Surveyors of quarries, façades and roofs need a mapping drone that one person can carry to the site, unfold and fly. They own gimbals and sensors that they want to keep using. They need a folding electric multirotor with a built-in forward mapping camera (56 × 30 × 56 mm body, 52 mm lens, 210 g), a small pilot's camera and a mount for their own payloads.

Those payloads lock on by a sleeve with an 18 mm bore, a 5 mm key and a 30 mm outside diameter, and plug into a five-pin GX12 socket. Their weight may sit 15 mm off the mount, fore or aft. In flight they look sideways, so nothing may hang in their view.

The drone works in dust and wet grass at 0 to 40 °C, but not in rain. If one motor stops while only the mapping camera is aboard, it must stay level and land.

The maker is a small airframe workshop that sells through dealers, 100 drones a year. It can't lay up or mould composites, and it can pay for two small moulds or dies at most.

| Need | Target or limit |
|---|---|
| Payload | 4.5 kg |
| Mass with packs, without payload | 7.28 kg |
| Motor power at full throttle | 5,860 W at 22.2 V |
| Full lift | at least 1.6 × laden weight |
| Flight with mapping camera only | at least 14 min |
| Space swept by propellers | at most 1.2 × 1.2 m |
| Packed, with loose parts carried apart | at most 650 × 450 × 450 mm |
| Room under the payload mount, standing | at least 240 mm |
| View below the mount clear after take-off | within 5 s |
| Laden touchdown | 0.5 m/s |
| Parts and labour, without packs and mapping camera | €3,500 |

The designer's answer:

## What the loads come to

The mass budget gives 7.28 + 4.5 = 11.8 kg laden. My tally of the pieces runs about a kilogram over, so I size for 12.8 kg, or 126 N.

- **Arm root.** Full lift is 230 N, so each arm carries 57.5 N at 232 mm from its pivot, or 13.3 N m. I double that for gusts and take 27 N m.
- **Leg pivot.** A 2 g touchdown puts 126 N on each leg. The skid stands 101 mm outboard of the pivot, which gives 12.7 N m. Sideways drag of 0.44 times that load, acting at the ground 309 mm below the pivot, adds 17 N m. I take 30 N m.

## Eight rotors inside 1.2 m

| Layout, sized for 1.2 m | Disc area | Result |
|---|---|---|
| Four arms, one 590 mm rotor each | 1.09 m² | Hovers longest, but can't stay level when a motor stops |
| Eight equal arms, one 337 mm rotor each | 0.71 m² | Survives a motor, but needs eight hinges and locks |
| Four arms, two 457 mm rotors each | 0.66 m² | Should survive a motor, still to be tested, with four hinges: chosen |

The price aim rules out eight arms. Both rotors of a pair turn the same way and the pairs alternate round the frame, so the flight controller steers as for four rotors. The closest neighbours, at the rear, clear each other by 555 − 457 = 98 mm.

At full throttle each motor takes 33 A and gives 0.85 N m, against a peak rating of 0.9. A laden hover needs 0.85 × 126/230 = 0.47 N m, against 0.6 rated.

## Folding without loading the lock

| Fold | What the lock carries |
|---|---|
| Down, about a level hinge | The thrust moment: 27 N m over a 48 mm deep arm, 560 N |
| Sideways, about an upright post | Rotor torque only: 2 × 0.85 N m / 38 mm = 45 N: chosen |

The post stands between two plates 49 mm apart and carries the moment. A sprung pin sets the arm's angle. Pulling a knob frees it, and its tip rides on the bottom plate to the next hole. If the knob comes off, the pin stays engaged.

The arm is a 30 × 48 mm tube with a 1 mm wall, standing on edge. At the pivot hole, 27 N m over a section modulus of about 1,500 mm³ gives 18 MPa. The pivot bushes see 27 N m / 42 mm = 640 N. On a 10 mm hole in the wall alone that would be 64 MPa of bearing pressure, so a bonded root insert backs them.

## Laminate by price

The plates and all tubes but the arms are phenolic laminate. Carbon-epoxy is much stiffer but costs several times as much, and the steady stresses in flight are low. The price aim decides for phenolic, except in the arms, which would shake with the rotors, as the check shows. Flat plates with printed walls need no mould, which a one-piece shell would.

| Pieces | Material | Process |
|---|---|---|
| Frame, motor and platform plates, pack tray | phenolic laminate | routed |
| Arms | carbon-epoxy | sawn tube, milled |
| Legs, skids, payload rails | phenolic laminate | sawn tube; legs drilled |
| Spacers, posts, disc stem, leg cups | aluminium 6061-T6 | turned, anodised |
| Cage floors, stays, knuckles, payload jaws | aluminium 6061-T6 | milled, anodised |
| Lock pins, payload stud | aluminium 7075-T6 | turned |
| Gear links; crank cheeks | aluminium 7075-T6 | milled; laser-cut |
| Frame walls, nose box, camera bracket, T-joints | PA12 | printed |
| Motor blocks, root inserts | ASA | printed |
| Heat sinks | aluminium 6063-T6 | sawn extrusion, milled: the one die |
| Feet | EPDM | moulded: the one mould |

At 100 drones a year, printing also gives the motor block its 1.5 mm shell, rib and tube socket in one piece.

## Legs that leave the view

Fixed legs would stand in a sideways view, so the legs swing out through 70°. The servo can't hold them on landing. The link acts 16.7 mm from the pivot, so 30 N m puts 1,800 N in it. On a 28 mm crank that could reach 50 N m, and the servo stalls at 3.2.

With the leg down, the crank therefore rests about 2.5° past dead centre, with the link against a stop. Two 5 mm dowels in double shear take the load to an 8 mm stay, at 1,800 / (2 × 19.6) = 46 MPa.

Lifting is easy. A leg of about 0.27 kg, centred at most 250 mm out, needs 0.66 N m at its pivot. Where the servo works hardest, late in the stroke, the levers are 28 and 47 mm, so it gives less than 0.4 N m, against 1.1 rated.

## Packs and payload under one deck

One 8 Ah six-cell pack gives 200 A, but the motors draw 5,860 / 22.2 = 264 A. Two packs in parallel give 400 A. They slide in from the rear against a foam pad, and straps hold them.

The payload stud hangs from jaws on two 12 mm rails held in rubber rings. The jaws slide 20 mm each way for balance. The stud has the sleeve's keyway, and a pin keeps it from turning in the jaw.

## Bought parts and leads

I buy the motors, 18 × 6.1 inch propellers, 40 A speed controllers, servos, flight controller, radios, cameras and packs.

Each arm holds two speed controllers, bonded to a heat sink that closes a window in its rear wall. The fins stand in the rotors' wash, and four screws release the whole unit. The arm's leads enter on the side away from the fold and wind on a 12 mm radius drum, clear of the tube's cut end.

Eight-gauge leads join the packs to a power board, which has a cover against dust. It must also be varnished against damp, which the model doesn't specify yet. The main bus has no fuse, because nothing in it may open in flight.

## Building and servicing

1. Fit spacers, pivot posts and side walls to the bottom plate, then hang the nose.
2. Build the landing gear and pack tray as one unit and screw it underneath.
3. Fit the board, flight controller and radios.
4. Stand the lock pins and springs in place and lower the finished arms over them.
5. Add the end walls, top plate, doors and knobs, then the legs, propellers and packs.

Doors in both side walls reach plugs and fuses, and a USB-C socket in the rear wall serves firmware and logs. The top plate stays on for both.

## Check against the brief

| Target | Verdict |
|---|---|
| Payload 4.5 kg and its sleeve | Socket met: five-pin GX12. The sleeve's 30 mm outside clears the thumb screws by 0.3 mm, but stud and keyway are drawn at its full 18 and 5 mm, so their running clearance must still be set. Lift is enough, at 1.8 × laden weight; mount to be load-tested |
| Mass 7.28 kg | Missed: about 8.0 kg, plus 0.3 kg of cables. Plates and landing gear must be lightened until it weighs 8.0 kg with cables; will the buyer accept that? |
| 5,860 W at 22.2 V | Met: 8 × 33 A × 22.2 V |
| Lift 1.6 × | Met by calculation: 230 / 126 = 1.8; thrust to be tested |
| 14 min | Missed narrowly: at 7.28 kg it would draw 47 A and fly 16 min, but 8.3 kg needs 47 × (8.3 / 7.28)^1.5 = 57 A, and 80% of 16 Ah then lasts 13.4 min; at 8.0 kg, 47 × (8.0 / 7.28)^1.5 = 54 A would give 14.2 min, so close that a timed flight must show it |
| Motor stopped | To be tested: a quarter of 81 N is 20 N, and one rotor gives about 29 |
| Swept 1.2 × 1.2 m | Met: 1,045 × 1,072 mm |
| Packed size | Met: about 575 × 395 × 380 mm with the legs off |
| 240 mm under the mount | Met: 278 mm |
| Clear view in 5 s | Time met: 135° of crank at 35°/s takes 3.9 s. View to be tested: the raised legs' lowest bolt ends stay only about 3 mm above the stud's end, and 0.7° of sag would use that up. Those bolts must be turned round, heads downward, which gains nearly 6 mm |
| Payload 15 mm off | Met: the packs sit 31 mm aft, so (2.38 × 31 − 0.21 × 144) / 4.5 = 10 mm of the 20 mm forward slide is already used. A weight 15 mm aft would need 25 mm, but the missing 5 mm shifts the laden drone's centre of gravity by only 4.5 × 5 / 12.8 = 2 mm. With the rotors 307 mm fore and aft, they trim that with under 1% of their thrust |
| Touchdown 0.5 m/s | Missed: 38 MPa in the leg tube, but about 67 in the skid on two feet, and twice that if one foot lands first, while phenolic breaks at about 100. The skids must be slimmer tube of glass-epoxy, which bends further without breaking: a 2 g stop from 0.5 m/s takes 0.5² / (2 × 9.81) = 13 mm of give, nearly all of it theirs. But the T-joints stand only 4 mm off the ground: they would strike it first and load the legs beyond 2 g. Skids, feet and joints must be worked out together, to bend that far and still clear the view when raised. Legs and skids must pass a one-foot landing test |
| Dust and wet grass, 0 to 40 °C | Not shown: the frame's vents let in dust and damp, so the electronics inside need sealing, and the speed controllers' temperature at 40 °C must be worked out; then to be tested |
| €3,500 | Not costed, and must be, with the dearer carbon-epoxy arms and glass-epoxy skids; served by four hinges, phenolic plates, printed walls, one mould and one die. If the arm tube needs a mandrel of its own, that would be a third tool, and the feet must be bought instead of moulded |

The most serious weak spot is the arm's stiffness. In phenolic, at 7 GPa and with 0.55 kg at its end, it would bend up and down at about 60 Hz, and the rotors turn at 60 to 75 Hz in hover. The arms are therefore carbon-epoxy: at 60 GPa and on a rigid root, they bend at 60 × √(60 / 7) = 176 Hz. Sideways the tube is half as stiff, which gives 176 × √(24 / 49) = 123 Hz. That lies within the beat of the rotors' two blades, 120 to 150 Hz in hover. Pivot and plates lower both figures, and the heat sink's window lowers the second further. That could bring the first into that beat and the second down to the rotors' speed. The tube's wall must be thickened or its root stiffened, and both figures worked out again with all of these, until they lie clear of the two; the tests must then confirm it. No drone leaves the ground until vibration and fatigue tests pass.

A fully laden hover lasts only about 7 minutes. Taking a leg off for packing needs a key and a spanner.

The lighter plates and landing gear, the stiffer arms, the new skids with room to bend, the turned leg bolts, the payload stud's clearance, and the electronics' varnish and sealing aren't yet in the model that follows, and must be made before its release.

design.py (build123d, millimetres) builds the pieces and their assembly, and ends with product, the parts list, where each made piece names the folder of its shop programs. Part 1 of 4:

FILE: design.py
"""Folding coaxial mapping multirotor: H-frame, four folding arms, eight rotors, two retracting legs. Nose toward -y."""

from math import cos, dist, radians, sin, tan

from build123d import *


LAMINATE, CARBON = "phenolic laminate", "carbon fibre"  # the second, in epoxy, for the arms: in phenolic they would shake with the rotors
ALLOY, HARD_ALLOY = "aluminium 6061-T6", "aluminium 7075-T6"
LOW = (Align.CENTER, Align.CENTER, Align.MIN)
HIGH = (Align.CENTER, Align.CENTER, Align.MAX)
SIDES = (-1, 1)

# Threads: pitch, clearance hole, key size. Each one that has no lock nut or locking patch is set with medium thread locker.
PITCH = {2: 0.4, 3: 0.5, 4: 0.7, 5: 0.8, 6: 1.0, 12: 0.75}
CLEAR = {2: 2.4, 3: 3.4, 4: 4.5, 6: 6.6}
KEY = {2: 1.5, 3: 2.5, 4: 3, 6: 5}
SINK_D, HEAD_D = 6.8, 6  # the seats of ISO 10642 and ISO 4762 M3 heads
INSERT_D, INSERT_L, INSERT_DEPTH = 4, 5, 6.5  # a heat-set insert M3 and its hole
PRINT_PLAY = 0.4  # where a printed piece slides into or over another
BOND_PLAY = 0.2  # across a round seat that is bonded with epoxy

# Ratings: payload in kg; in N m, the moment at an arm's root, twice that of full thrust, and at a leg's pivot, touching down fully laden at 0.5 m/s, or at 2 g while drifting
PAYLOAD, ROOT_MOMENT, HIP_MOMENT = 4.5, 27, 30

# Centre frame
ARM_Z = 447
PLATE, THICK_PLATE = 2.5, 3
FRAME_GAP = 49
DECK_Z = ARM_Z - FRAME_GAP / 2  # upper face of the bottom plate
BELLY_Z = DECK_Z - PLATE
ROOF_Z = ARM_Z + FRAME_GAP / 2  # underside of the top plate
TOP_Z = ROOF_Z + PLATE
SPINE_X, WAIST_X = 32, 53
NOTCH_Y = (-103, -41, -20)  # the folded rear motor blocks nest here
FRONT_WING = [(0, -180, 400), (149, -207, 10), (147.5, -185, 1.5), (135, -178, 6), (123, -150, 15), (125, -125, 8), (108, -120, 10), (88, NOTCH_Y[0], 15)]
REAR_WING = [(WAIST_X, NOTCH_Y[2], 1.5), (65, -18, 4), (67, 15, 80), (86, 105, 40), (100, 125, 10), (103, 148, 15), (119, 178, 6), (131.5, 185, 1.5), (133, 205, 10), (92, 203, 30), (0, 160, 100)]
FRONT_TRACK, REAR_TRACK = [(151, -150, 30), (122, -121, 20)], [(104, 125, 10), (134, 150, 30)]  # the bottom plate lies under each lock pin's whole arc
DECK_WAIST = [(40, NOTCH_Y[0], 8), (40, NOTCH_Y[1], 8), (WAIST_X, NOTCH_Y[1], 4), (WAIST_X, NOTCH_Y[2], 1.5), (63, -18, 4), (63, 70, 40), (86, 105, 40)]
DECK_WINDOW_R, PILOT_WINDOW, PILOT_WINDOW_Y = 6, (28, 30), -36
DECK_WINDOWS = [((63, -148), (48, 40)), ((35, 2), (14, 30)), ((72, 122), (18, 22)), ((25, 135), (34, 15))]  # on each side
VENT_X, VENT_Y, VENT_PITCH, VENT_COUNT, VENT = 13, -162, 35, 5, (10, 14)
SLOT_W, SHORT_SLOT, SHORT_SLOT_AT, BOW_SLOT = 7, 23, (41, -125), [(33, -149), (62, -146), (92, -153)]
TOP_WINDOW, TOP_WINDOW_AT = (16, 22), (28, 50)
HATCH = [(-30, 93, 4), (42, 93, 4), (42, 72, 4), (60, 72, 4), (63, 136, 4), (-30, 136, 4)]
BOARD_WINDOW, BOARD_WINDOW_PITCH = (36, 34), (42, 40)  # air for the board
SPACER_D, TAP_DEPTH = 6, 9
FRONT_COLUMNS = [(-75, -181), (0, -175), (75, -181)]
REAR_COLUMNS = [(-60, 172), (60, 172)]
WAIST_SCREW = (46, -21)
SIDE_WALL = [(33, -166), (30, -109), (30, -35), WAIST_SCREW, (50, 62), (53, 153)]  # the right one's screws
SIDE_WALL_T, BOSS_D, BOSS_H = 1.5, 8.5, 8
DOOR, DOOR_T, DOOR_WAY, DOOR_SCREW_PITCH, DOOR_BOSS = (73, 41), 1, (68, 33), (63, 31), (8, 5.5)  # a service door in each side wall, behind the waist
DOOR_SCREWS = [(x * DOOR_SCREW_PITCH[0] / 2, y * DOOR_SCREW_PITCH[1] / 2) for x in SIDES for y in SIDES]
LEAD_GATE, LEAD_GATES = (12, 31), {-1: (30.5, -120), 1: (52, 128)}  # where the arms' leads pass a side wall
WALL, COLUMN_D, COLUMN_BORE, COLUMN_WEB, WALL_MIDDLE, WALL_END = 1.5, 10, SPACER_D + 0.6, (4, 8), -182.5, (97, -193)
REAR_WALL_Y, REAR_WALL_X, REAR_WALL_T = 165, 54, 3.5  # its flat outer face
REAR_WALL_SCREWS = [(side * 30, REAR_WALL_Y - REAR_WALL_T - 3) for side in SIDES]  # above and below each pack socket
REAR_VENT, REAR_VENT_Z, REAR_VENT_X = (10, 5), 14, (17, 31)
TAB, TAB_HEIGHT = 14, 2.3  # tenons of the upright plates
MORTISE_PLAY, MORTISE_RELIEF = 0.2, 1.1
LEAD_HOLE_D = 12
GEAR_LEAD_HOLE, CAMERA_LEAD_HOLE = (80, -115), (0, -112)

# Arms; each has its origin on the pivot and +x outward
PIVOT = {-1: (106, -171), 1: (90, 171)}  # front and rear
SWEEP = 36
FOLD = {-1: 114, 1: 128}
FOLD_STOP_AT = {-1: 40, 1: 70}
OPEN_STOP_AT, OVERSWING = 15, 1.2  # the open stop lies so many degrees past the lock, 0.3 clear of the tube, so that the pin alone sets the arm
PARK_PLAY = 0.3  # a folded arm lies against its stop, so there the lock's holes are wider
ARM_W, ARM_H, ARM_WALL, ARM_R = 30, 48, 1, 3
MOTOR_AT, LOCK_AT, ARM_NOSE, ARM_OVERRUN = 232, 38, 12, 10
PIVOT_D, RUNNING_PLAY = 8, 0.05
SPIGOT_D, SPIGOT_PLAY, SPIGOT_L, PIVOT_TAP = 6, 0.02, PLATE - 0.2, 11  # the pivot post's ends, in finish-milled holes of both plates
BUSH_WALL, PIVOT_BUSH_L, PIN_BUSH_L, KNOB_BUSH_L = 1, 6, 12, 4  # plain bushes in both walls of the arm
SHIM_D, SHIM_BORE, SHIM = 22, PIVOT_D + PRINT_PLAY, 0.4  # they leave the arm 0.2 of float
INSERT_W, INSERT_H = ARM_W - 2 * ARM_WALL - PRINT_PLAY, ARM_H - 2 * ARM_WALL - PRINT_PLAY
INSERT_END, INSERT_WEB, INSERT_FLANGE, INSERT_HOLLOW, INSERT_HOLLOW_AT = 47, 15, 1.6, (24, 12), 18.5
INSERT_WINDOW = (34, 14)  # through its web
GUARD_R, GUARD_X, GUARD_WALL, GUARD_END = 12, -1, 1.6, -2.3  # the drum that the leads wind on as the arm folds
WIRE_HOLE_AT, WIRE_HOLE_D, WIRE_BUSH_BORE, WIRE_COLLAR_D = -21, 12, 9.5, 14.6  # from the motor's axis
SINK_AT, SINK_L, SINK_FLANGE, SINK_TONGUE = 146, 94, (1, 40), (24, 1.6)  # the heat sink in the arm's rear wall
SINK_FIN, SINK_FIN_PITCH, SINK_FIN_COUNT, SINK_FINS_FROM = (4, 1), 5.5, 5, 122  # nearer the pivot the folded rear motor block lies against it
SINK_WINDOW, SINK_SCREW_PITCH = (90, 24), (72, 33)  # as the controllers pass, it leaves 13 for their supply leads to bend in, and 11 for the motors'
ESC, ESC_AT, BULLET, BULLET_PIN, BULLET_PITCH = (55, 25, 9), 141.5, (5, 11), (3.5, 7), 8
ESC_Y, ESC_Z = 1.5, (SINK_TONGUE[1] + ESC[2]) / 2
SINK_SCREWS = [(SINK_AT + x * SINK_SCREW_PITCH[0] / 2, z * SINK_SCREW_PITCH[1] / 2) for z in SIDES for x in SIDES]

# Arm lock; heights from the arm's middle
LOCK_D, LOCK_STEM, LOCK_TRAVEL, KEYWAY, KEYWAY_LIP = 10, 5, 9, 5.6, 0.8
LOCK_TIP_D, LOCK_TIP, LOCK_SHOULDER, LOCK_SPIGOT, LOCK_THREAD, LOCK_RELIEF = 8, -32.5, -12, 3, 8, 1.5
LOCK_LEAD = 1.3  # the tip's cone finds its hole from the open stop, and draws the arm back to it
LOCK_KEY, LOCK_KEY_DEPTH = 3, 3.5  # a hexagon socket in the tip holds the pin while the knob is tightened
SPRING_SEAT, SPRING_OD, SPRING_WIRE, SPRING_FREE, SPRING_COILS = 17, 7.4, 0.9, 40, 15  # 15 N locked, 28 N pulled
LOCK_BORE, SPRING_BORE, STEM_BORE = LOCK_D + 0.6, SPRING_OD + 0.6, LOCK_STEM + 0.6  # in the root insert
KNOB_Z, KNOB_PLAY, KNOB_BORE = ARM_H / 2 - KNOB_BUSH_L, 0.15, LOCK_STEM + RUNNING_PLAY  # the pin alone locates the arm; the knob's pilot in the top plate is a second catch
KNOB_PILOT, KNOB_BASE_D, KNOB_NECK_D, KNOB_D, KNOB_H = 7.3, 12, 8.5, 18.5, 24.8

# Motor block, motors and propellers
BLOCK_H, BLOCK_W, BLOCK_IN, BLOCK_OUT, BLOCK_R, BLOCK_TAPER_AT, BLOCK_END_W = 54, 56, -38, 33, 6, 12, 43
SEAT_Z = BLOCK_H / 2  # where the motor plates lie
MOTOR_Z = SEAT_Z + PLATE
PLATE_SCREWS_IN, PLATE_SCREWS_OUT, PLATE_RIM = [(-28, -21), (-28, 21)], [(26.5, -13.5), (26.5, 13.5)], 5
BLOCK_SKIN, BLOCK_BOLT_BOSS = 1.5, 16  # it is a shell, with a channel for the tube above and below, and a rib at the bolt
BLOCK_WINDOWS = [((18, 0), (8, 38)), ((24.5, 0), (13, 17)), *[((x, side * 21), (length, 8.4)) for x, length in ((-12.5, 21), (6, 8)) for side in SIDES]]  # under the motor plates
PLATE_VENTS = [((0, -18), (20, 7)), ((0, 18), (20, 7)), ((19, 0), (8, 14))]  # under the motor
BOLT_SINK, BOLT_SEAT_D, BOLT_WASHER, PIVOT_WASHER = 5.6, 13, 1.6, 0.8
SLEEVE_D, SLEEVE_HEAD, SLEEVE_SINK, SLEEVE_TAP, SLEEVE_BORE = 10, (12.5, 1.5), 2, 12, (8, 30)  # the bolt's sleeve
SLEEVE_L = BLOCK_W - BOLT_SINK - SLEEVE_SINK
SHAFT_HOLE, HEAD_ROOM = 9, 7  # under the motor
MOTOR_D, MOTOR_H, CAN_Z = 51, 41.5, (8, 31.5)
MOTOR_PCD = 25  # the usual 4 x M3 motor base
MOTOR_SCREWS = [(MOTOR_PCD / 2 * cos(radians(a)), MOTOR_PCD / 2 * sin(radians(a))) for a in (45, 135, 225, 315)]
SHAFT_D, STATOR_D, STATOR_Z, BEARING_Z = 4, 42, (11, 28), (3, 24)
PROP_R, HUB_D, HUB_H, CAP_H = 228.5, 22, 5.5, 3  # 18 x 6.1 inch
SPOKES, TEETH, MAGNETS, BELL_VENT = 6, 18, 24, [(13.5, -3.5, 1), (22, -7.5, 1)]
ASIDE, STOWED = 55, 5  # from their arms' line: the front propellers while the rear arms fold, and all when packed
CAP_BORE, CAP_EDGE = SHAFT_D + 0.1, 0.8
PROP_SCREWS = [(-6, 0), (6, 0)]  # the usual 4 mm hub with 2 x M3 at 12
PROP_ANGLE = {(-1, 1): 57, (-1, -1): 54, (1, 1): -46, (1, -1): -42}  # right side: (front or rear, upper or lower)
BLADE = [  # radius, leading edge, trailing edge, pitch angle, thickness, height
    (7, 7, -7, 0, 4.4, 0), (16, 10, -8, 4, 4.4, 0), (27, 13, -11, 10, 4, -0.3), (42, 17, -21, 16, 3.6, -0.5), (65, 22, -26, 17, 3.2, -1), (110, 20, -26, 14.5, 2.6, -2),
    (165, 17, -22, 11.5, 2, -1.5), (205, 14, -18, 10, 1.5, -1), (222, 12, -15, 9, 1.2, -1), (PROP_R, 8, -10, 9, 0.8, -1)]

# Satellite platform and aerial
PLATFORM_Z, PLATFORM_Y, PLATFORM, PLATFORM_POST_D = 528.5, -37, (53, 81), 7
PLATFORM_POSTS = [(x * 21.5, PLATFORM_Y + y * 35) for x in SIDES for y in SIDES]
PLATFORM_SLOT, PLATFORM_SLOT_PITCH = (9, 22), (25, 42)
STEM_D, STEM_TOP_D, STEM_H, STEM_TAP = 15, 20, 10.5, 6.5
DISC_D, DISC_RIM, DISC_H, DISC_CROWN = 87, 7.5, 10.5, (13, 0.6)
SEAM, WHIP_CAP = 0.4, 12  # the seams of the disc's lid and of the whip's cap
AERIAL_Y, AERIAL_BASE, AERIAL_BASE_Y = 55, (31, 46, 21), 45
AERIAL_SCREWS = [(-10.5, 27), (10.5, 27)]
AERIAL_ARCH, AERIAL_SEAT, AERIAL_ROOF, WHIP_H, WHIP_STUD = (22, 7), 12, 3, 100, 8
CONTROL_AERIALS, VIDEO_AERIAL, HANGING_AERIAL_L = [(side * 61, 145) for side in SIDES], (0, -95), 108

# Nose
NOSE, NOSE_Y, NOSE_R = (74, 55, 71), -180, 6
NOSE_Z = BELLY_Z - NOSE[2]
NOSE_SCREWS = [(x * 24, y) for x in SIDES for y in (-168, -134)]
LENS_Z, LENS_D, BEZEL_D = 385, 52, 57
CAMERA, CAMERA_Y, CAMERA_BED, BRACKET_BOSS, NOSE_BOSS_H = (56, 30, 56), -144, (8, 22), (20, 9), 6.7
CAMERA_SCREWS = [(-22, CAMERA_Y), (22, CAMERA_Y)]
BRACKET, BRACKET_Y, BRACKET_HEAD, BRACKET_SEAT, BRACKET_EYE, BRACKET_EYE_AT = (35, 22, 40), -170, 14, 4, 4, (13, -4.5)
BRACKET_SCREWS = [(-5.5, BRACKET_Y), (5.5, BRACKET_Y)]
PILOT_W, PILOT_DROP, PILOT_TILT, PILOT_SINK = 28, 29, 7, 1.5

# Pack bay and payload slide
TRAY_Z = 351
BAY_Z = TRAY_Z + THICK_PLATE
TRAY_X, TRAY_Y, WING_X = 62, (-65, 124), 80
PAYLOAD_SOCKET_Y, PAYLOAD_SOCKET_D, TRAY_TONGUE = -76, 12, (12, -87)
BAY_POST_X, BAY_POST_Y = 57, (-12, 50, 114)  # the bay is 108 wide and 66 high, for two packs of up to 53 x 64, or 65 without the upper strap
BAY_POSTS = [(side * BAY_POST_X, y) for side in SIDES for y in BAY_POST_Y]
PACK, PACK_PAD = (52, 172, 60), (100, 48, 3)  # six 8 Ah cells of 8.5 x 59 x 156
PACK_Y, TRAY_LINER = BAY_POST_Y[-1] + SPACER_D / 2 - PACK[1], (102, PACK[1], 0.25)
PACK_Z = BAY_Z + TRAY_LINER[2]
BULKHEAD_X, BULKHEAD_TAB_X, BULKHEAD_Y = 56, 25, PACK_Y - PACK_PAD[2] - PLATE / 2
TRAY_WINDOW_X, TRAY_WINDOW_W, TRAY_WINDOWS = 25, 42, {-17: 28, 17: 28, 75: 26, 105.5: 25}  # place along the tray, and length; the bars run straight from root post to root post
BULKHEAD_WINDOW, BULKHEAD_WINDOW_PITCH = (26, 42), 34
LOOP_X, LOOP_NOTCH = 56, (10, 18)
STRAP_W, STRAP_T, STRAP_Y, GATE_Z = 20, 1.5, 96, 375
RAIL_D, RAIL_WALL, RAIL_X, RAIL_Z = 12, 1, 30, 335  # the usual 12 mm payload rails at 60 centres
HANGER_T, HANGER_W, HANGER_Y, HANGER_FLANGE, HANGER_DROP, HANGER_BEND, DAMPER_HOLE = 2, 82, 63, 17, 28, 2, 16
HANGER_SCREW_X, HANGER_SCREW_Y, HANGER_CORNER, HANGER_WINDOW = 12, 11, 8, (32, 13)
HANGER_SCREW_SINK = 0.5  # the heads lie below the tray's face, clear of the packs
JAW, JAW_R, JAW_GAP, JAW_BAR, JAW_LOBE = (15, 82, 8), 3.2, 0.6, 12, 24  # long saddles, so that the loosened slide doesn't cock
JAW_SCREW_X, JAW_SCREW_Y, THUMB_DROP, THUMB_L = 17, 16, 15, 30  # the thumb screws' heads hang behind the stud, below the gear tie
STUD_D, STUD_L, STUD_SEAT, STUD_TAP, STUD_GROOVE, STUD_BORE = 18, 50, 1.5, 15, (-39, -44), (10, 26)
STUD_KEYWAY, STUD_KEYWAY_L, STUD_PIN_Y, JAW_PIN_DEPTH = (5, 3), 24, -6, 4.5
GROMMET_LIP, RAIL_CAP, RAIL_SPIGOT, RAIL_CAP_BORE = 2, (17, 2), (RAIL_D - 2 * RAIL_WALL - 0.2, 10), 7
RAIL_L = 2 * (HANGER_Y + HANGER_T + GROMMET_LIP)
SLIDE_TRAVEL = HANGER_Y - GROMMET_LIP - JAW[1] / 2

# Landing gear, right side
LEG_X, LEG_Z, LEG_SPLAY, LEG_LIFT = 117, 309, 19, 70
FLOOR_Z, FLOOR_H, FLOOR_STEP_X = 302.5, 12, 73
CAGE_X, CAGE_Y, CHEEK_Y = (58, 151), 42, 21
INNER_POSTS, OUTER_POSTS, POST_D = [(63.5, -36), (63.5, 36)], [(145.5, -28), (145.5, 28)], 8
POST_Z = FLOOR_Z + FLOOR_H
ROOT_SPIGOT_L, ROOT_SEAT, ROOT_WASHER = 5.3, 3, (3.2, 9, 0.8)  # the inner posts' spigots dowel tie to floor and lid to tray
LID_Z, LID_LEAD_SLOT = TRAY_Z - PLATE, (88, -29)
FORK_Y, LINK_BAY_Y, GRUB_Y = 8.1, 22, 17
KNUCKLE_T, KNUCKLE_HUB, KNUCKLE_L, BUSH_D, LEG_PIN_D, LEG_PIN_L = 14, 10, 58, 8, 6, 40
LUG, DOWEL_X, DOWEL_DEPTH, DOWEL_HOLE, SPRING_PIN_L = (10, -50), -10, 6, 3.1, 10
CUP_D, CUP_L, CUP_FLOOR, CUP_BOLT_AT, BOLT_HOLE = 32, 36, 4, 22, 4.1
CUP_SLIT, CUP_SLIT_L, PLUG_WALL, PLUG_WEB = 1.2, 27, 1.2, (9, 11)
LEG_D, SKID_D, TUBE_WALL, SKID_L = 28, 18, 1, 516
FOOT_D, FOOT_BODY_D, FOOT_L, FOOT_END, FOOT_RIBS, FOOT_RIB = 32, 24, 40, 4, (11, 21, 31), 5
LEG_REACH = (LEG_Z - FOOT_D / 2) / cos(radians(LEG_SPLAY))
TEE_D, TEE_H, TEE_SEAT, TEE_SLEEVE, TEE_GAP, TEE_BOLT_Z, TEE_EAR, TEE_EARS = 33, 38, 16, (24, 64), 1.2, 28, 10, [(end * 21.5, z) for end in SIDES for z in (15, 31)]
TEE_WEB, TEE_SPOT = [(27, 2, 0), (27, 36.5, 5), (12, 36.5, 0)], 0.5
LEG_L = LEG_REACH - TEE_SEAT - KNUCKLE_L - CUP_FLOOR
SERVO_X, SERVO_Z, SERVO_Y = 131, 335, -12.1  # the output's axis and the ears' underside
SERVO_CASE, SERVO_END, SERVO_UP, SERVO_DOWN = (40.4, 20), 10.1, 10, 26.7  # the standard 40 x 20 servo case
SERVO_RELIEF, SERVO_RELIEF_UP = (2.8, 4, 4), 3.5  # its lead leaves at the output's end, just above the base
SERVO_MID = SERVO_END - SERVO_CASE[0] / 2
SERVO_HOLES = [(SERVO_MID + x * 24.75, y * 5) for x in SIDES for y in SIDES]
SERVO_PLATE_Y, LID_TABS, FLOOR_TAB = SERVO_Y - PLATE / 2, (72, 140), 96
SERVO_WINDOW, SERVO_WINDOW_AT = (22, 19), (78, 332)
STAY_T, STAY_RIM, STAY_FEET, STAY_TOP, STAY_PIN_X, STAY_PIN_DEPTH = 8, 8, (81, 123.5), LID_Z - 3.5, 110, 5
STAY_SCREW, STAY_TAP = 4, 10  # class 12.9, tightened to 3.5 N m: each preloads the foot with 4.5 kN, twice what a rated landing prises at the outer one
STAY_Y, STAY_WINDOW = FORK_Y + STAY_T / 2, [(86, 319), (118.5, 319), (122, 338), (75, 338), (86, 327.5)]
CRANK, CRANK_REST, CRANK_SWING = 28, 7, 135  # it rests just past dead centre
CHEEK_W, CHEEK_T, CHEEK_GAP, CHEEK_INNER_Y, CRANK_SCREW_AT = 9.6, 3, 9, 4.5, 17.5
CRANK_T, CRANK_FACE = 4.5, CHEEK_INNER_Y - SERVO_Y  # the servo's own arm
LINK_T, LINK_BOSS, ANKLE_BOSS, LINK_PLAY = 8, 6, 6, 0.8
CRANK_PIN, ANKLE_PIN = (5, 16), (6, 25)  # a hardened dowel, and the shoulder of a shoulder screw
LINK_HOLE, ANKLE_HOLE, CHEEK_HOLE = CRANK_PIN[0] + RUNNING_PLAY, ANKLE_PIN[0] + RUNNING_PLAY, CRANK_PIN[0] - 0.02
LINK_Y = KNUCKLE_T / 2 + LINK_PLAY + LINK_T / 2
ELBOW = (SERVO_X + CRANK * sin(radians(CRANK_REST)), SERVO_Z - CRANK * cos(radians(CRANK_REST)))
ANKLE = (LEG_X + LUG[0] * cos(radians(LEG_SPLAY)) - LUG[1] * sin(radians(LEG_SPLAY)), LEG_Z + LUG[0] * sin(radians(LEG_SPLAY)) + LUG[1] * cos(radians(LEG_SPLAY)))
STOP_X = ELBOW[0] - LINK_BOSS  # the face of the floor that stops the link

BOARD, BOARD_R, BOARD_T, BOARD_Y, BOARD_LIFT = (84, 100), 3, 1.6, 70, 6
BOARD_Z = DECK_Z + BOARD_LIFT
BOARD_SCREWS = [(x * 37, y * 45) for x in SIDES for y in SIDES]
COVER_LIFT, COVER_T, COVER_FRONT = 12, 0.5, (34, -38.5)  # the board's cover
OUTLET_X, OUTLET_Y, OUTLET_PINS, OUTLET_HOLE = (26, 36), {-1: -30, 1: 20}, 7.2, 4.5  # XT60 sockets, one for each speed controller
OUTLET_H = 22  # socket and plug together
INLET_X, INLET_Z, INLET_PINS = 29.5, 453, 13  # QS8 sockets in the rear wall
INLET_PAD_X, INLET_Y, INLET_HOLE = 22, 41, 5.5  # their pads on the board
AUX_X, AUX_Y, AUX_H = {"PAYLOAD": -28.5, "5V": -13, "12V": 2.2, "BEC": 28.5}, -44, 7  # JST sockets: VH at pack voltage, XH with four pins for 5 V and five for 12 V
XT60, QS8, QS8_FLANGE, QS8_SCREWS, PLUG_GRIP = (8.1, 15.6), (12.5, 25.5), (16, 43), 35, 0.02
BUTTON_D, BUTTON_TRAVEL, BUTTON_Z = 12, 1.5, 442
SERVICE_Z, SERVICE_L, USB_C = 461, 18, (8.34, 2.56, 6.2)  # the flight controller's service socket, above the button; its mouth is that of USB Type-C
AUTOPILOT, AUTOPILOT_Y, FOAM = (44, 70, 16), -48, 3
RECEIVER, RECEIVER_AT = (46, 27, 13), (-26, 135)
VIDEO, VIDEO_AT = (25, 36, 9), (0, -149)
MODEM, MODEM_AT = (50, 26, 9), (24, 135)
BEC, BEC_AT = (46, 20, 10), (0, 3)
SEQUENCER, SEQUENCER_AT = (57, 7, 19), (110, 327)
GEAR_PLUG, GEAR_PLUG_AT = (20, 16, 7), (70, 16)


def outline(*corners):
    """A face through corners (x, y, radius)."""
    with BuildSketch() as face:
        with BuildLine():
            ends = []
            for before, (x, y, radius), after in zip(corners[-1:] + corners, corners, corners[1:] + corners):
                tip = Vector(x, y)
                back, ahead = (Vector(before[:2]) - tip).normalized(), (Vector(after[:2]) - tip).normalized()
                half = radians(back.get_angle(ahead)) / 2
                ends.append((tip + back * radius / tan(half), tip + ahead * radius / tan(half)))
                if radius:
                    ThreePointArc(ends[-1][0], tip + (back + ahead).normalized() * (radius / sin(half) - radius), ends[-1][1])
            for (_, start), (end, _) in zip(ends, ends[1:] + ends):
                Line(start, end)
        make_face()
    return face.sketch


def both_sides(half):
    """The corners of a whole outline, from those right of the y axis."""
    return [*half, *[(-x, y, r) for x, y, r in reversed(half) if x]]


def both_ends(half):
    """The corners of a whole outline, from those in front of the x axis."""
    return [*half, *[(x, -y, r) for x, y, r in reversed(half)]]


def section(*corners):
    """Half a section through the z axis: (radius, z) or (radius, z, fillet)."""
    return Plane.XZ * outline(*[(*c, 0)[:3] for c in corners])


def tapped(d, depth):
    """The room of a blind tapped hole, from z = 0 downward."""
    with BuildPart() as hole:
        Cylinder(d / 2, depth, align=HIGH)
        Cylinder((d - PITCH[d]) / 2, depth + 3 * PITCH[d], align=HIGH)
    return hole.part


def mortise(thick=PLATE, end_play=MORTISE_PLAY):
    """For a tenon; the cutter runs out sideways at each corner."""
    length, width = TAB + end_play, thick + MORTISE_PLAY
    with BuildSketch() as slot:
        Rectangle(length, width)
        with GridLocations(length - 2 * MORTISE_RELIEF, width, 2, 2):
            Circle(MORTISE_RELIEF)
    return slot.sketch


def tenon_relief():
    """Where the cutter runs into the shoulder on each side of a tenon."""
    with BuildSketch() as corners:
        with GridLocations(TAB + 2 * MORTISE_RELIEF, 0, 2, 1):
            Circle(MORTISE_RELIEF)
    return corners.sketch


def arm_place(side, end, folded=0):
    x, y = PIVOT[end]
    heading = end * (SWEEP - folded)
    return Pos(side * x, y, ARM_Z) * Rot(0, 0, heading if side > 0 else 180 - heading)


def on_arm(side, end, along, across=0, folded=0):
    """A place in plan beside an arm; across counts toward the side that it folds to."""
    return tuple((arm_place(side, end, folded) * Pos(along, -side * end * across)).position)[:2]


CORNERS = [(side, end) for end in SIDES for side in SIDES]
PIVOTS = [on_arm(*c, 0) for c in CORNERS]
LOCK_HOLES, PARK_HOLES = [on_arm(*c, LOCK_AT) for c in CORNERS], [on_arm(*c, LOCK_AT, 0, FOLD[c[1]]) for c in CORNERS]
OPEN_STOPS = [on_arm(*c, OPEN_STOP_AT, -(ARM_W + SPACER_D) / 2, -OVERSWING) for c in CORNERS]
FOLD_STOPS = [on_arm(*c, FOLD_STOP_AT[c[1]], (ARM_W + SPACER_D) / 2, FOLD[c[1]]) for c in CORNERS]
STOPS, COLUMNS = OPEN_STOPS + FOLD_STOPS, FRONT_COLUMNS + REAR_COLUMNS
SPACERS = STOPS + COLUMNS
WALL_SCREWS = [(side * x, y) for side in SIDES for x, y in SIDE_WALL] + REAR_WALL_SCREWS
WAIST_SCREWS = [(side * WAIST_SCREW[0], WAIST_SCREW[1]) for side in SIDES]
BOARD_POSTS = [(x, BOARD_Y + y) for x, y in BOARD_SCREWS]
TOP_SUNK = STOPS + [at for at in WALL_SCREWS if at not in WAIST_SCREWS]  # the cones centre stops and walls
BOTTOM_SUNK = STOPS + WALL_SCREWS + BOARD_POSTS  # and leave the pack bay's ceiling smooth
HANGING_AERIALS = CONTROL_AERIALS + [VIDEO_AERIAL]
LEAD_HOLES = [(side * GEAR_LEAD_HOLE[0], GEAR_LEAD_HOLE[1]) for side in SIDES] + [CAMERA_LEAD_HOLE]
HANGER_SCREWS = [(x * HANGER_SCREW_X, y * (HANGER_Y + HANGER_T - HANGER_SCREW_Y)) for x in SIDES for y in SIDES]
ROOT_POSTS = [(side * x, y) for side in SIDES for x, y in INNER_POSTS]
OUTLETS = [(side * x, OUTLET_Y[end]) for side, end in CORNERS for x in OUTLET_X]
INLET_PADS = [(side * INLET_PAD_X + pole * INLET_PINS / 2, INLET_Y) for side in SIDES for pole in SIDES]


# ---------------------------------------------------------------- centre frame


def is_keyway_lip(point):
    """Where a keyway runs out of the plate's edge."""
    return any(abs(abs(dist(point, pivot) - LOCK_AT) - KEYWAY / 2) < 0.01 for pivot in PIVOTS) and all(dist(point, hole) > LOCK_D / 2 for hole in LOCK_HOLES + PARK_HOLES)


def make_top_plate():
    notch = [(SPINE_X, NOTCH_Y[0], 4), (SPINE_X, NOTCH_Y[1], 4), (WAIST_X, NOTCH_Y[1], 4)]
    with BuildPart() as plate:
        with BuildSketch() as face:
            add(outline(*both_sides(FRONT_WING + notch + REAR_WING)))
            for corner in CORNERS:  # the lock's stem swings through here when the knob is pulled
                with BuildLine(mode=Mode.PRIVATE) as swing:
                    ThreePointArc(*[on_arm(*corner, LOCK_AT, 0, FOLD[corner[1]] * k / 2) for k in range(3)])
                SlotArc(swing.wire(), KEYWAY, mode=Mode.SUBTRACT)
            fillet([v for v in face.vertices() if is_keyway_lip((v.X, v.Y))], KEYWAY_LIP)
            with Locations(*[(side * VENT_X, VENT_Y + k * VENT_PITCH) for side in SIDES for k in range(VENT_COUNT)]):
                RectangleRounded(*VENT, 2, mode=Mode.SUBTRACT)
            for side in SIDES:
                with Locations((side * SHORT_SLOT_AT[0], SHORT_SLOT_AT[1])):
                    SlotOverall(SHORT_SLOT, SLOT_W, mode=Mode.SUBTRACT)
                with BuildLine(mode=Mode.PRIVATE) as bow:
                    ThreePointArc(*[(side * x, y) for x, y in BOW_SLOT])
                SlotArc(bow.wire(), SLOT_W, mode=Mode.SUBTRACT)
                with Locations((side * TOP_WINDOW_AT[0], TOP_WINDOW_AT[1])):
                    RectangleRounded(*TOP_WINDOW, 3, mode=Mode.SUBTRACT)
            add(outline(*HATCH), mode=Mode.SUBTRACT)
        extrude(amount=PLATE)
        with Locations(*LOCK_HOLES):
            Hole(LOCK_D / 2)
        with Locations(*PARK_HOLES):
            Hole((LOCK_D + PARK_PLAY) / 2)
        with Locations(*PIVOTS):
            Hole(SPIGOT_D / 2)
        with Locations((0, AERIAL_Y)):
            Hole(CLEAR[4] / 2)
        with Locations(*COLUMNS, *WAIST_SCREWS, *PLATFORM_POSTS, *AERIAL_SCREWS):
            Hole(CLEAR[3] / 2)
        with Locations((0, 0, PLATE)), Locations(*TOP_SUNK):
            CounterSinkHole(CLEAR[3] / 2, SINK_D / 2, counter_sink_angle=90)
    return plate.part


def make_bottom_plate():
    with BuildPart() as plate:
        with BuildSketch():
            add(outline(*both_sides(FRONT_WING[:2] + FRONT_TRACK + FRONT_WING[-2:] + DECK_WAIST + REAR_TRACK + REAR_WING[-3:])))
            with Locations(*[(side * BULKHEAD_TAB_X, BULKHEAD_Y) for side in SIDES]):
                add(mortise(), mode=Mode.SUBTRACT)
            with Locations((0, BOARD_Y)), GridLocations(*BOARD_WINDOW_PITCH, 2, 2):
                RectangleRounded(*BOARD_WINDOW, DECK_WINDOW_R, mode=Mode.SUBTRACT)
            with Locations((0, PILOT_WINDOW_Y)):
                RectangleRounded(*PILOT_WINDOW, DECK_WINDOW_R, mode=Mode.SUBTRACT)
            for (x, y), size in DECK_WINDOWS:
                with Locations(*[(side * x, y) for side in SIDES]):
                    RectangleRounded(*size, DECK_WINDOW_R, mode=Mode.SUBTRACT)
        extrude(amount=PLATE)
        with Locations(*LOCK_HOLES):
            Hole(LOCK_TIP_D / 2)
        with Locations(*PARK_HOLES):
            Hole((LOCK_TIP_D + PARK_PLAY) / 2)
        with Locations(*LEAD_HOLES):
            Hole(LEAD_HOLE_D / 2)
        with Locations(*PIVOTS):
            Hole(SPIGOT_D / 2)
        with Locations(*HANGING_AERIALS):
            Hole(CLEAR[6] / 2)
        with Locations(*COLUMNS, *BAY_POSTS, *NOSE_SCREWS):
            Hole(CLEAR[3] / 2)
        with Locations(*[Pos(at) * Rot(180, 0, 0) for at in BOTTOM_SUNK]):
            CounterSinkHole(CLEAR[3] / 2, SINK_D / 2, counter_sink_angle=90)
    return plate.part


def post(d, length, thread):
    """A round spacer, tapped at both ends."""
    with BuildPart() as spacer:
        Cylinder(d / 2, length, align=LOW)
        chamfer(spacer.edges().filter_by(GeomType.CIRCLE), 0.3)
        with Locations(Pos(0, 0, length), Rot(180, 0, 0)):
            add(tapped(thread, TAP_DEPTH), mode=Mode.SUBTRACT)
    return spacer.part


POSTS = {  # diameter, length, thread
    "frame": (SPACER_D, FRAME_GAP, 3), "platform": (PLATFORM_POST_D, PLATFORM_Z - TOP_Z, 3),
    "bay": (SPACER_D, BELLY_Z - BAY_Z, 3), "cage": (POST_D, LID_Z - POST_Z, 3)}


def make_frame_spacer():
    return post(*POSTS["frame"])


POST_R, SPIGOT_R = (PIVOT_D - RUNNING_PLAY) / 2, (SPIGOT_D - SPIGOT_PLAY) / 2
POST_END = [(SPIGOT_R - 0.3, SPIGOT_L), (SPIGOT_R, SPIGOT_L - 0.3), (SPIGOT_R, 0), (POST_R - 0.3, 0), (POST_R, -0.3)]  # from its shoulder


def make_pivot_post():
    """Its spigots set both plates to each other and to the locks, and carry the arm's moment in shear."""
    with BuildPart() as pivot:
        revolve(section((0, -SPIGOT_L), *[(r, -z) for r, z in POST_END], *[(r, FRAME_GAP + z) for r, z in reversed(POST_END)], (0, FRAME_GAP + SPIGOT_L)))
        with Locations(Pos(0, 0, FRAME_GAP + SPIGOT_L), Pos(0, 0, -SPIGOT_L) * Rot(180, 0, 0)):
            add(tapped(4, PIVOT_TAP), mode=Mode.SUBTRACT)
    return pivot.part


def make_platform_post():
    return post(*POSTS["platform"])


def make_bay_post():
    return post(*POSTS["bay"])


def make_cage_post():
    return post(*POSTS["cage"])


ROOT_R = (SPIGOT_D - RUNNING_PLAY) / 2
ROOT_END = [(ROOT_R - 0.3, ROOT_SPIGOT_L), (ROOT_R, ROOT_SPIGOT_L - 0.3), (ROOT_R, 0), (POST_D / 2, 0)]  # from its shoulder


def make_root_post():
    """A cage's inner post. Its spigots carry a landing's couple, 610 N each, in shear, so that its screws only hold the stack together"""
    length = LID_Z - POST_Z
    with BuildPart() as root:
        revolve(section((0, -ROOT_SPIGOT_L), *[(r, -z) for r, z in ROOT_END], *[(r, length + z) for r, z in reversed(ROOT_END)], (0, length + ROOT_SPIGOT_L)))
        with Locations(Pos(0, 0, length + ROOT_SPIGOT_L), Pos(0, 0, -ROOT_SPIGOT_L) * Rot(180, 0, 0)):
            add(tapped(3, PIVOT_TAP), mode=Mode.SUBTRACT)
    return root.part


def make_front_wall():
    with BuildPart() as wall:
        with BuildSketch():
            with BuildLine(mode=Mode.PRIVATE) as bow:
                ThreePointArc((-WALL_END[0], WALL_END[1]), (0, WALL_MIDDLE), WALL_END)
            SlotArc(bow.wire(), WALL)
            with Locations(*FRONT_COLUMNS):
                Circle(COLUMN_D / 2)
                Rectangle(*COLUMN_WEB, align=(Align.CENTER, Align.MAX))
        extrude(amount=FRAME_GAP)
        with Locations(*FRONT_COLUMNS):
            Hole(COLUMN_BORE / 2)
    return wall.part


def wall_bosses(points):
    """For the inserts at the foot and the head of a wall."""
    with BuildPart() as bosses:
        with Locations(*[(x, y, z) for x, y in points for z in (0, FRAME_GAP - BOSS_H)]):
            Cylinder(BOSS_D / 2, BOSS_H, align=LOW)
    return bosses.part


def insert_holes(points):
    with BuildPart() as holes:
        with Locations(*[(x, y, z) for x, y in points for z in (0, FRAME_GAP - INSERT_DEPTH)]):
            Cylinder(INSERT_D / 2, INSERT_DEPTH, align=LOW)
    return holes.part


def door_plane(side=1):
    """On a side wall's outer face, in the middle of its door, x along the wall."""
    front, rear = (Vector(side * x, y, ARM_Z) for x, y in SIDE_WALL[3:5])
    return Plane((front + rear) / 2, rear - front, (rear - front).cross(Vector(0, 0, side))).offset(SIDE_WALL_T / 2)


def make_side_wall():
    """The frame's shear web: screwed to both plates from nose to tail, it closes them to a box. Turned over, it is the left one"""
    with BuildPart() as wall:
        with BuildSketch():
            for start, end in zip(SIDE_WALL, SIDE_WALL[1:]):
                SlotCenterPoint((Vector(start) + Vector(end)) / 2, end, SIDE_WALL_T)
            with Locations(*SIDE_WALL):
                Circle(SIDE_WALL_T)
        extrude(amount=FRAME_GAP)
        add(wall_bosses(SIDE_WALL))
        add(insert_holes(SIDE_WALL), mode=Mode.SUBTRACT)
        for x, y in LEAD_GATES.values():
            with BuildSketch(Plane.YZ.offset(x)):
                with Locations((y, FRAME_GAP / 2)):
                    RectangleRounded(*LEAD_GATE, 3)
            extrude(amount=SIDE_WALL_T, both=True, mode=Mode.SUBTRACT)
        doorway = Plane(Pos(0, 0, -DECK_Z) * door_plane().location)
        with BuildSketch(doorway):
            SlotOverall(*DOOR_WAY)
        extrude(amount=-SIDE_WALL_T, mode=Mode.SUBTRACT)
        with Locations(doorway), Locations(*DOOR_SCREWS):
            Cylinder(DOOR_BOSS[0] / 2, DOOR_BOSS[1], align=HIGH)
            Hole(INSERT_D / 2, DOOR_BOSS[1])
    return wall.part


def make_service_door():
    """Behind it lie the front arms' plugs, the board's small sockets and fuses, and the flight controller's card; screwed shut, it takes the wall's shear"""
    with BuildPart() as door:
        with BuildSketch():
            RectangleRounded(*DOOR, 5)
        extrude(amount=DOOR_T)
        with Locations(*DOOR_SCREWS):
            Hole(CLEAR[3] / 2)
    return door.part


def make_rear_wall():
    """Carries the two pack sockets, the arming button and the service socket, and is screwed to both plates at each socket"""
    (x, y), t = REAR_COLUMNS[1], REAR_WALL_T
    with BuildPart() as wall:
        with BuildSketch():
            add(outline(*both_sides([(REAR_WALL_X, REAR_WALL_Y - t, 6), (x, y - t, 0), (x, y, 0), (REAR_WALL_X - 1, REAR_WALL_Y, 6 - t)])))
            with Locations(*REAR_COLUMNS):
                Circle(COLUMN_D / 2)
        extrude(amount=FRAME_GAP)
        add(wall_bosses(REAR_WALL_SCREWS))
        add(insert_holes(REAR_WALL_SCREWS), mode=Mode.SUBTRACT)
        with Locations(*REAR_COLUMNS):
            Hole(COLUMN_BORE / 2)
        with BuildSketch(Plane.XZ.offset(-REAR_WALL_Y)):
            with Locations(*[(side * INLET_X, INLET_Z - DECK_Z) for side in SIDES]):
                Rectangle(QS8[1] + PRINT_PLAY, QS8[0] + PRINT_PLAY)
                with GridLocations(QS8_SCREWS, 0, 2, 1):
                    Circle(CLEAR[3] / 2)
            with Locations((0, BUTTON_Z - DECK_Z), (0, SERVICE_Z - DECK_Z)):
                Circle((BUTTON_D + PRINT_PLAY) / 2)
            with Locations(*[(side * x, REAR_VENT_Z) for side in SIDES for x in REAR_VENT_X]):
                SlotOverall(*REAR_VENT)
        extrude(amount=t, mode=Mode.SUBTRACT)
    return wall.part


# ---------------------------------------------------------------- arm and lock


def arm_nose(radius, half_width, length):
    """The plan of an arm's root: it is round about the pivot, so that the leads leave sideways as it folds."""
    return outline(*both_ends([(length, -half_width, 0), (0, -half_width, 0), (-radius, -half_width + radius * 0.75, radius / 2)]))


def make_arm():
    with BuildPart() as arm:
        with BuildSketch(Plane.YZ.offset(-ARM_NOSE)):
            RectangleRounded(ARM_W, ARM_H, ARM_R)
            RectangleRounded(ARM_W - 2 * ARM_WALL, ARM_H - 2 * ARM_WALL, ARM_R - ARM_WALL, mode=Mode.SUBTRACT)
        extrude(amount=ARM_NOSE + MOTOR_AT + ARM_OVERRUN)
        with BuildSketch():
            with Locations((-ARM_NOSE, 0)):
                Rectangle(2 * ARM_NOSE, ARM_W + 2)
            add(arm_nose(ARM_NOSE, ARM_W / 2, 1), mode=Mode.SUBTRACT)
        extrude(amount=ARM_H, both=True, mode=Mode.SUBTRACT)
        with BuildSketch(Plane.XZ):  # the heat sink's window and screws, in the wall that looks aft; the window's edge is rounded off and sealed with epoxy
            with Locations((SINK_AT, 0)):
                RectangleRounded(*SINK_WINDOW, 3.2)
            with Locations(*SINK_SCREWS):
                Circle(CLEAR[3] / 2)
        extrude(amount=-ARM_W, mode=Mode.SUBTRACT)
        Hole(PIVOT_D / 2 + BUSH_WALL)
        with Locations((LOCK_AT, 0)):
            Hole(LOCK_D / 2 + BUSH_WALL)
        with Locations((MOTOR_AT + WIRE_HOLE_AT, 0)):
            Hole(WIRE_HOLE_D / 2)
        with Locations(Pos(MOTOR_AT, 0) * Rot(90, 0, 0)):
            Hole((SLEEVE_D + BOND_PLAY) / 2)
    return arm.part


ARM_BUSHES = [("Pivot bush", 0, PIVOT_D, 1, PIVOT_BUSH_L), ("Pivot bush", 0, PIVOT_D, -1, PIVOT_BUSH_L),  # name, place, bore, wall, length
              ("Knob bush", LOCK_AT, LOCK_D, 1, KNOB_BUSH_L), ("Pin bush", LOCK_AT, LOCK_D, -1, PIN_BUSH_L)]

def root_insert():
    """Bonded into the arm, it backs the bushes and houses the lock. The leads come in on its -y side; its drum keeps them off the tube's cut end when the arm folds"""
    web, guard_y = INSERT_H / 2 - INSERT_FLANGE, GUARD_R - INSERT_WEB / 2
    with BuildPart() as insert:
        extrude(arm_nose(ARM_NOSE - 2, INSERT_W / 2, INSERT_END), INSERT_H / 2, both=True)
        with BuildSketch(Plane.YZ):
            RectangleRounded(INSERT_W + 0.01, INSERT_H + 0.01, ARM_R - ARM_WALL + 0.2)
        extrude(amount=INSERT_END + 1, both=True, mode=Mode.INTERSECT)
        with BuildSketch():
            Rectangle(3 * INSERT_END, ARM_W)
            SlotCenterPoint((LOCK_AT / 2, 0), (0, 0), INSERT_WEB, mode=Mode.SUBTRACT)
        extrude(amount=web, both=True, mode=Mode.SUBTRACT)
        with BuildSketch(Plane.XY.offset(-web)):
            with Locations((GUARD_X, guard_y)):
                Circle(GUARD_R)
                Circle(GUARD_R - GUARD_WALL, mode=Mode.SUBTRACT)
            with Locations((GUARD_END, 0)):
                Rectangle(ARM_W, 2 * ARM_W, align=(Align.MIN, Align.CENTER), mode=Mode.SUBTRACT)
                Rectangle(GUARD_WALL, guard_y + GUARD_R - 1, align=(Align.MAX, Align.MIN))
        extrude(amount=web + INSERT_H / 2)
        with BuildSketch():
            with Locations((INSERT_HOLLOW_AT, 0)):
                SlotOverall(*INSERT_HOLLOW)
        extrude(amount=INSERT_H, both=True, mode=Mode.SUBTRACT)
        with BuildSketch(Plane.XZ):
            with Locations((INSERT_HOLLOW_AT, 0)):
                SlotOverall(*INSERT_WINDOW, rotation=90)
        extrude(amount=INSERT_WEB, both=True, mode=Mode.SUBTRACT)
        Hole(SHIM_BORE / 2)
        with Locations((LOCK_AT, 0, 0)):
            Hole(STEM_BORE / 2)
        with Locations((LOCK_AT, 0, SPRING_SEAT)):
            Cylinder(SPRING_BORE / 2, INSERT_H, align=HIGH, mode=Mode.SUBTRACT)
        with Locations((LOCK_AT, 0, LOCK_SHOULDER + LOCK_TRAVEL)):
            Cylinder(LOCK_BORE / 2, INSERT_H, align=HIGH, mode=Mode.SUBTRACT)
        for _, x, d, level, length in ARM_BUSHES:
            with Locations((x, 0, level * ARM_H / 2)):
                Cylinder(d / 2 + BUSH_WALL + PRINT_PLAY / 2, 2 * length, mode=Mode.SUBTRACT)
    return insert.part


def make_root_insert():
    return root_insert()


def make_mirrored_root_insert():
    with BuildPart() as insert:
        add(mirror(root_insert(), Plane.XZ, mode=Mode.PRIVATE))
    return insert.part


def sink_section():
    """Across the arm: a flange on the tube's wall, fins in the rotors' wash, and a tongue that reaches inside."""
    start = (Align.MIN, Align.CENTER)
    with BuildSketch() as profile:
        with Locations((ARM_W / 2, 0)):
            Rectangle(*SINK_FLANGE, align=start)
            Rectangle(*SINK_TONGUE, align=(Align.MAX, Align.CENTER))
        with Locations((ARM_W / 2 + SINK_FLANGE[0], 0)), GridLocations(0, SINK_FIN_PITCH, 1, SINK_FIN_COUNT):
            Rectangle(*SINK_FIN, align=start)
        fillet(profile.vertices(), 0.4)
    return profile.sketch


def make_heat_sink():
    """Both speed controllers are bonded to its tongue on the bench; four screws take it out of the arm with them"""
    with BuildPart() as sink:
        extrude(Plane.YZ.offset(SINK_AT) * sink_section(), SINK_L / 2, both=True)
        with Locations((SINK_FINS_FROM, ARM_W / 2 + SINK_FLANGE[0])):
            Box(SINK_L, ARM_W, ARM_H, align=(Align.MAX, Align.MIN, Align.CENTER), mode=Mode.SUBTRACT)
        with Locations((ESC_AT, ARM_W / 2)), GridLocations(ESC[0] + SINK_L, 0, 2, 1):  # the tongue is as long as the controllers
            Box(SINK_L, ARM_W, ARM_H, align=(Align.CENTER, Align.MAX, Align.CENTER), mode=Mode.SUBTRACT)
        with Locations(Plane.XZ), Locations(*SINK_SCREWS):
            Hole(CLEAR[3] / 2)
    return sink.part


def make_anchor_nut():
    with BuildPart() as anchor:
        revolve(section((1.5, 0), (4, 0), (4, 0.6), (2.3, 0.6), (2.3, 3.5), (1.5, 3.5)))
    return anchor.part


def make_pivot_shim():
    with BuildPart() as shim:
        Cylinder(SHIM_D / 2, SHIM, align=LOW)
        Hole(SHIM_BORE / 2)
    return shim.part


LOCK_R, TIP_R, PILOT_R = (LOCK_D - RUNNING_PLAY) / 2, (LOCK_TIP_D - RUNNING_PLAY) / 2, (LOCK_D - KNOB_PLAY) / 2
LOCK_STEP, LOCK_SEAT = -ARM_H / 2, KNOB_Z + LOCK_SPIGOT
LOCK_END = LOCK_SEAT + LOCK_THREAD
LOCK_PIN = [(TIP_R - LOCK_LEAD, LOCK_TIP), (TIP_R, LOCK_TIP + LOCK_LEAD), (TIP_R, LOCK_STEP), (LOCK_R - 0.3, LOCK_STEP), (LOCK_R, LOCK_STEP + 0.3), (LOCK_R, LOCK_SHOULDER), (LOCK_STEM / 2, LOCK_SHOULDER),
            (LOCK_STEM / 2, LOCK_SEAT), (1.5, LOCK_SEAT), (1.5, LOCK_SEAT + LOCK_RELIEF), (2, LOCK_SEAT + LOCK_RELIEF), (2, LOCK_END - 0.5), (1.5, LOCK_END)]
KNOB = [(PILOT_R - 0.5, 0), (PILOT_R, 0.5), (PILOT_R, KNOB_PILOT), (KNOB_BASE_D / 2, KNOB_PILOT), (KNOB_BASE_D / 2, KNOB_PILOT + 5, 1), (KNOB_NECK_D / 2, KNOB_PILOT + 7, 2), (KNOB_NECK_D / 2, KNOB_PILOT + 11, 2),
        (KNOB_D / 2, KNOB_PILOT + 13, 1), (KNOB_D / 2, KNOB_H - 1, 1.5), (KNOB_D / 4, KNOB_H)]


def make_lock_pin():
    """Only its tip passes the bottom plate: should the knob come off, the spring keeps the arm locked."""
    with BuildPart() as pin:
        revolve(section((0, LOCK_TIP), *LOCK_PIN, (0, LOCK_END)))
        with BuildSketch(Plane.XY.offset(LOCK_TIP)):
            RegularPolygon(LOCK_KEY / 2, 6, major_radius=False)
        extrude(amount=LOCK_KEY_DEPTH, mode=Mode.SUBTRACT)
        with Locations((0, 0, LOCK_TIP)):  # room for the broach's chips
            Cylinder(LOCK_KEY / 2 - 0.01, LOCK_KEY_DEPTH + 1.5, align=LOW, mode=Mode.SUBTRACT)
    return pin.part


def make_lock_knob():
    """Centred on the pin's stem."""
    with BuildPart() as knob:
        revolve(section((0, 0), *KNOB, (0, KNOB_H)))
        Cylinder(KNOB_BORE / 2, LOCK_SPIGOT, align=LOW, mode=Mode.SUBTRACT)
        with Locations(Rot(180, 0, 0)):
            add(tapped(4, LOCK_SPIGOT + TAP_DEPTH), mode=Mode.SUBTRACT)
    return knob.part


def make_lock_spring():
    with BuildPart() as spring:
        Cylinder(SPRING_OD / 2, SPRING_SEAT - LOCK_SHOULDER, align=LOW)
        Hole(SPRING_OD / 2 - SPRING_WIRE)
    return spring.part


# ---------------------------------------------------------------- rotor heads


BLOCK_PLAN = both_ends([(BLOCK_IN, -BLOCK_W / 2, BLOCK_R), (BLOCK_TAPER_AT, -BLOCK_W / 2, 30), (BLOCK_OUT, -BLOCK_END_W / 2, BLOCK_R)])
BLOCK_SEATS = [Plane.XY.offset(SEAT_Z), Plane.XY.rotated((180, 0, 0)).offset(SEAT_Z)]


def block_hollow():
    """The room in a motor block, round its channels, rib and bosses"""
    with BuildPart() as room:
        with BuildSketch():
            add(outline(*BLOCK_PLAN))
            offset(amount=-BLOCK_SKIN)
        extrude(amount=SEAT_Z - BLOCK_SKIN, both=True)
        with BuildSketch(*BLOCK_SEATS):
            with Locations((ARM_OVERRUN + BLOCK_SKIN, 0)):
                Rectangle(BLOCK_W, ARM_W + PRINT_PLAY + 2 * BLOCK_SKIN, align=(Align.MAX, Align.CENTER))
            with Locations(*PLATE_SCREWS_IN):  # each boss runs out into the skin
                SlotCenterToCenter(BOSS_D / 2, BOSS_D, rotation=90)
            for x, y in PLATE_SCREWS_OUT:
                SlotCenterPoint((BLOCK_OUT, y), (x, y), BOSS_D)
        extrude(amount=-BOSS_H, mode=Mode.SUBTRACT)
        Box(BLOCK_SKIN, BLOCK_W, BLOCK_H, mode=Mode.SUBTRACT)
        Cylinder(BLOCK_BOLT_BOSS / 2, BLOCK_W, rotation=(90, 0, 0), mode=Mode.SUBTRACT)
    return room.part


def make_motor_block():
    """Bonded onto the arm in a jig that sets the motor's axis, and pinned by the bolt's sleeve."""
    with BuildPart() as block:
        extrude(outline(*BLOCK_PLAN), BLOCK_H / 2, both=True)
        chamfer(block.faces().filter_by(Axis.Z).edges(), 0.5)
        add(block_hollow(), mode=Mode.SUBTRACT)
        with Locations(*BLOCK_SEATS), Locations(*PLATE_SCREWS_IN, *PLATE_SCREWS_OUT):
            Cylinder(INSERT_D / 2, INSERT_DEPTH, align=HIGH, mode=Mode.SUBTRACT)
        with BuildSketch(Plane.YZ.offset(ARM_OVERRUN)):  # the arm's socket
            RectangleRounded(ARM_W + PRINT_PLAY, ARM_H + PRINT_PLAY, ARM_R)
        extrude(amount=BLOCK_IN - ARM_OVERRUN, mode=Mode.SUBTRACT)
        chamfer(block.faces().sort_by(Axis.X)[0].inner_wires()[0].edges(), 0.5)
        with BuildSketch(*BLOCK_SEATS):
            with Locations((WIRE_HOLE_AT, 0)):
                Circle(WIRE_HOLE_D / 2)
            with Locations(*MOTOR_SCREWS):
                Circle(HEAD_ROOM / 2)
            for at, size in BLOCK_WINDOWS:
                with Locations(at):
                    RectangleRounded(*size, 2)
        extrude(amount=-BOSS_H, mode=Mode.SUBTRACT)
        for side, sink in ((1, BOLT_SINK), (-1, SLEEVE_SINK)):
            with Locations(Rot(side * 90, 0, 0) * Pos(0, 0, BLOCK_W / 2)):
                CounterBoreHole((SLEEVE_D + BOND_PLAY) / 2, BOLT_SEAT_D / 2, sink)
    return block.part


SLEEVE = [(SLEEVE_D / 2 - 0.5, SLEEVE_L), (SLEEVE_D / 2, SLEEVE_L - 0.5), (SLEEVE_D / 2, 0), (SLEEVE_HEAD[0] / 2, 0), (SLEEVE_HEAD[0] / 2, -SLEEVE_HEAD[1])]


def make_bolt_sleeve():
    """Bonded through block and arm. The bolt is tightened against its end, at 5 N m, so that neither plastic nor tube is squeezed"""
    with BuildPart() as sleeve:
        revolve(section((0, SLEEVE_L), *SLEEVE, (0, -SLEEVE_HEAD[1])))
        with Locations((0, 0, SLEEVE_L)):
            add(tapped(6, SLEEVE_TAP), mode=Mode.SUBTRACT)
        with Locations((0, 0, -SLEEVE_HEAD[1])):
            Cylinder(SLEEVE_BORE[0] / 2, SLEEVE_BORE[1], align=LOW, mode=Mode.SUBTRACT)
    return sleeve.part


def make_wire_bush():
    """Lines the way of a motor's leads through plate, block and tube"""
    r, bore, depth = WIRE_HOLE_D / 2, WIRE_BUSH_BORE / 2, SEAT_Z - ARM_H / 2 + ARM_WALL + 1
    with BuildPart() as bush:
        revolve(section((bore, PLATE, 0.8), (WIRE_COLLAR_D / 2, PLATE), (WIRE_COLLAR_D / 2, 0), (r, 0), (r, 0.4 - depth), (r - 0.4, -depth), (bore, -depth, 0.6)))
    return bush.part


def make_motor_plate():
    (x0, y0), (x1, y1), rim = PLATE_SCREWS_IN[0], PLATE_SCREWS_OUT[0], PLATE_RIM
    with BuildPart() as plate:
        with BuildSketch():
            add(outline(*both_ends([(x0 - rim, y0 - rim, rim), (6, y0 - rim, 20), (x1 + rim, y1 - rim + 0.5, rim)])))
            SlotCenterPoint((x0 - rim, 0), (WIRE_HOLE_AT, 0), WIRE_COLLAR_D + PRINT_PLAY, mode=Mode.SUBTRACT)
            for at, size in PLATE_VENTS:
                with Locations(at):
                    RectangleRounded(*size, 3, mode=Mode.SUBTRACT)
        extrude(amount=PLATE)
        Hole(SHAFT_HOLE / 2)
        with Locations(*PLATE_SCREWS_IN, *MOTOR_SCREWS):
            Hole(CLEAR[3] / 2)
        with Locations((0, 0, PLATE)), Locations(*PLATE_SCREWS_OUT):
            CounterSinkHole(CLEAR[3] / 2, SINK_D / 2, counter_sink_angle=90)
    return plate.part


def make_motor_base():
    r = MOTOR_D / 2
    with BuildPart() as base:
        revolve(section((6.5, 0), (17, 0), (17, 6), (8.5, 6), (8.5, BEARING_Z[1] + 5), (6.5, BEARING_Z[1] + 5), (6.5, BEARING_Z[1]), (5.5, BEARING_Z[1]), (5.5, BEARING_Z[0] + 5), (6.5, BEARING_Z[0] + 5)))
        revolve(section((r - 3, 4.5), (r - 0.5, 4.5), (r, 5), (r, CAN_Z[0] - 0.7), (r - 3, CAN_Z[0] - 0.7)))
        with PolarLocations(20, SPOKES, start_angle=180 / SPOKES):
            Box(8, 7, 5.5, align=LOW)
        with Locations(*MOTOR_SCREWS):
            Hole(1.5)
    return base.part


def make_motor_stator():
    """Wound teeth on a laminated ring"""
    with BuildPart() as stator:
        with BuildSketch(Plane.XY.offset(STATOR_Z[0])):
            Circle(14)
            with PolarLocations(STATOR_D / 2 - 4.1, TEETH):
                Rectangle(8, 4.2)
            Circle(8.5, mode=Mode.SUBTRACT)
        extrude(amount=STATOR_Z[1] - STATOR_Z[0])
    return stator.part


def make_motor_bearing():
    with BuildPart() as bearing:  # 624 ZZ
        Cylinder(6.5, 5, align=LOW)
        Hole(SHAFT_D / 2)
    return bearing.part


def make_motor_can():
    """The steel ring with its magnets."""
    with BuildPart() as can:
        with BuildSketch(Plane.XY.offset(CAN_Z[0])):
            Circle(MOTOR_D / 2)
            Circle(MOTOR_D / 2 - 1.8, mode=Mode.SUBTRACT)
        extrude(amount=CAN_Z[1] - CAN_Z[0])
        with Locations((0, 0, STATOR_Z[0])), PolarLocations(STATOR_D / 2 + 1.8, MAGNETS):
            Box(2.6, 4.4, STATOR_Z[1] - STATOR_Z[0], align=LOW)
    return can.part
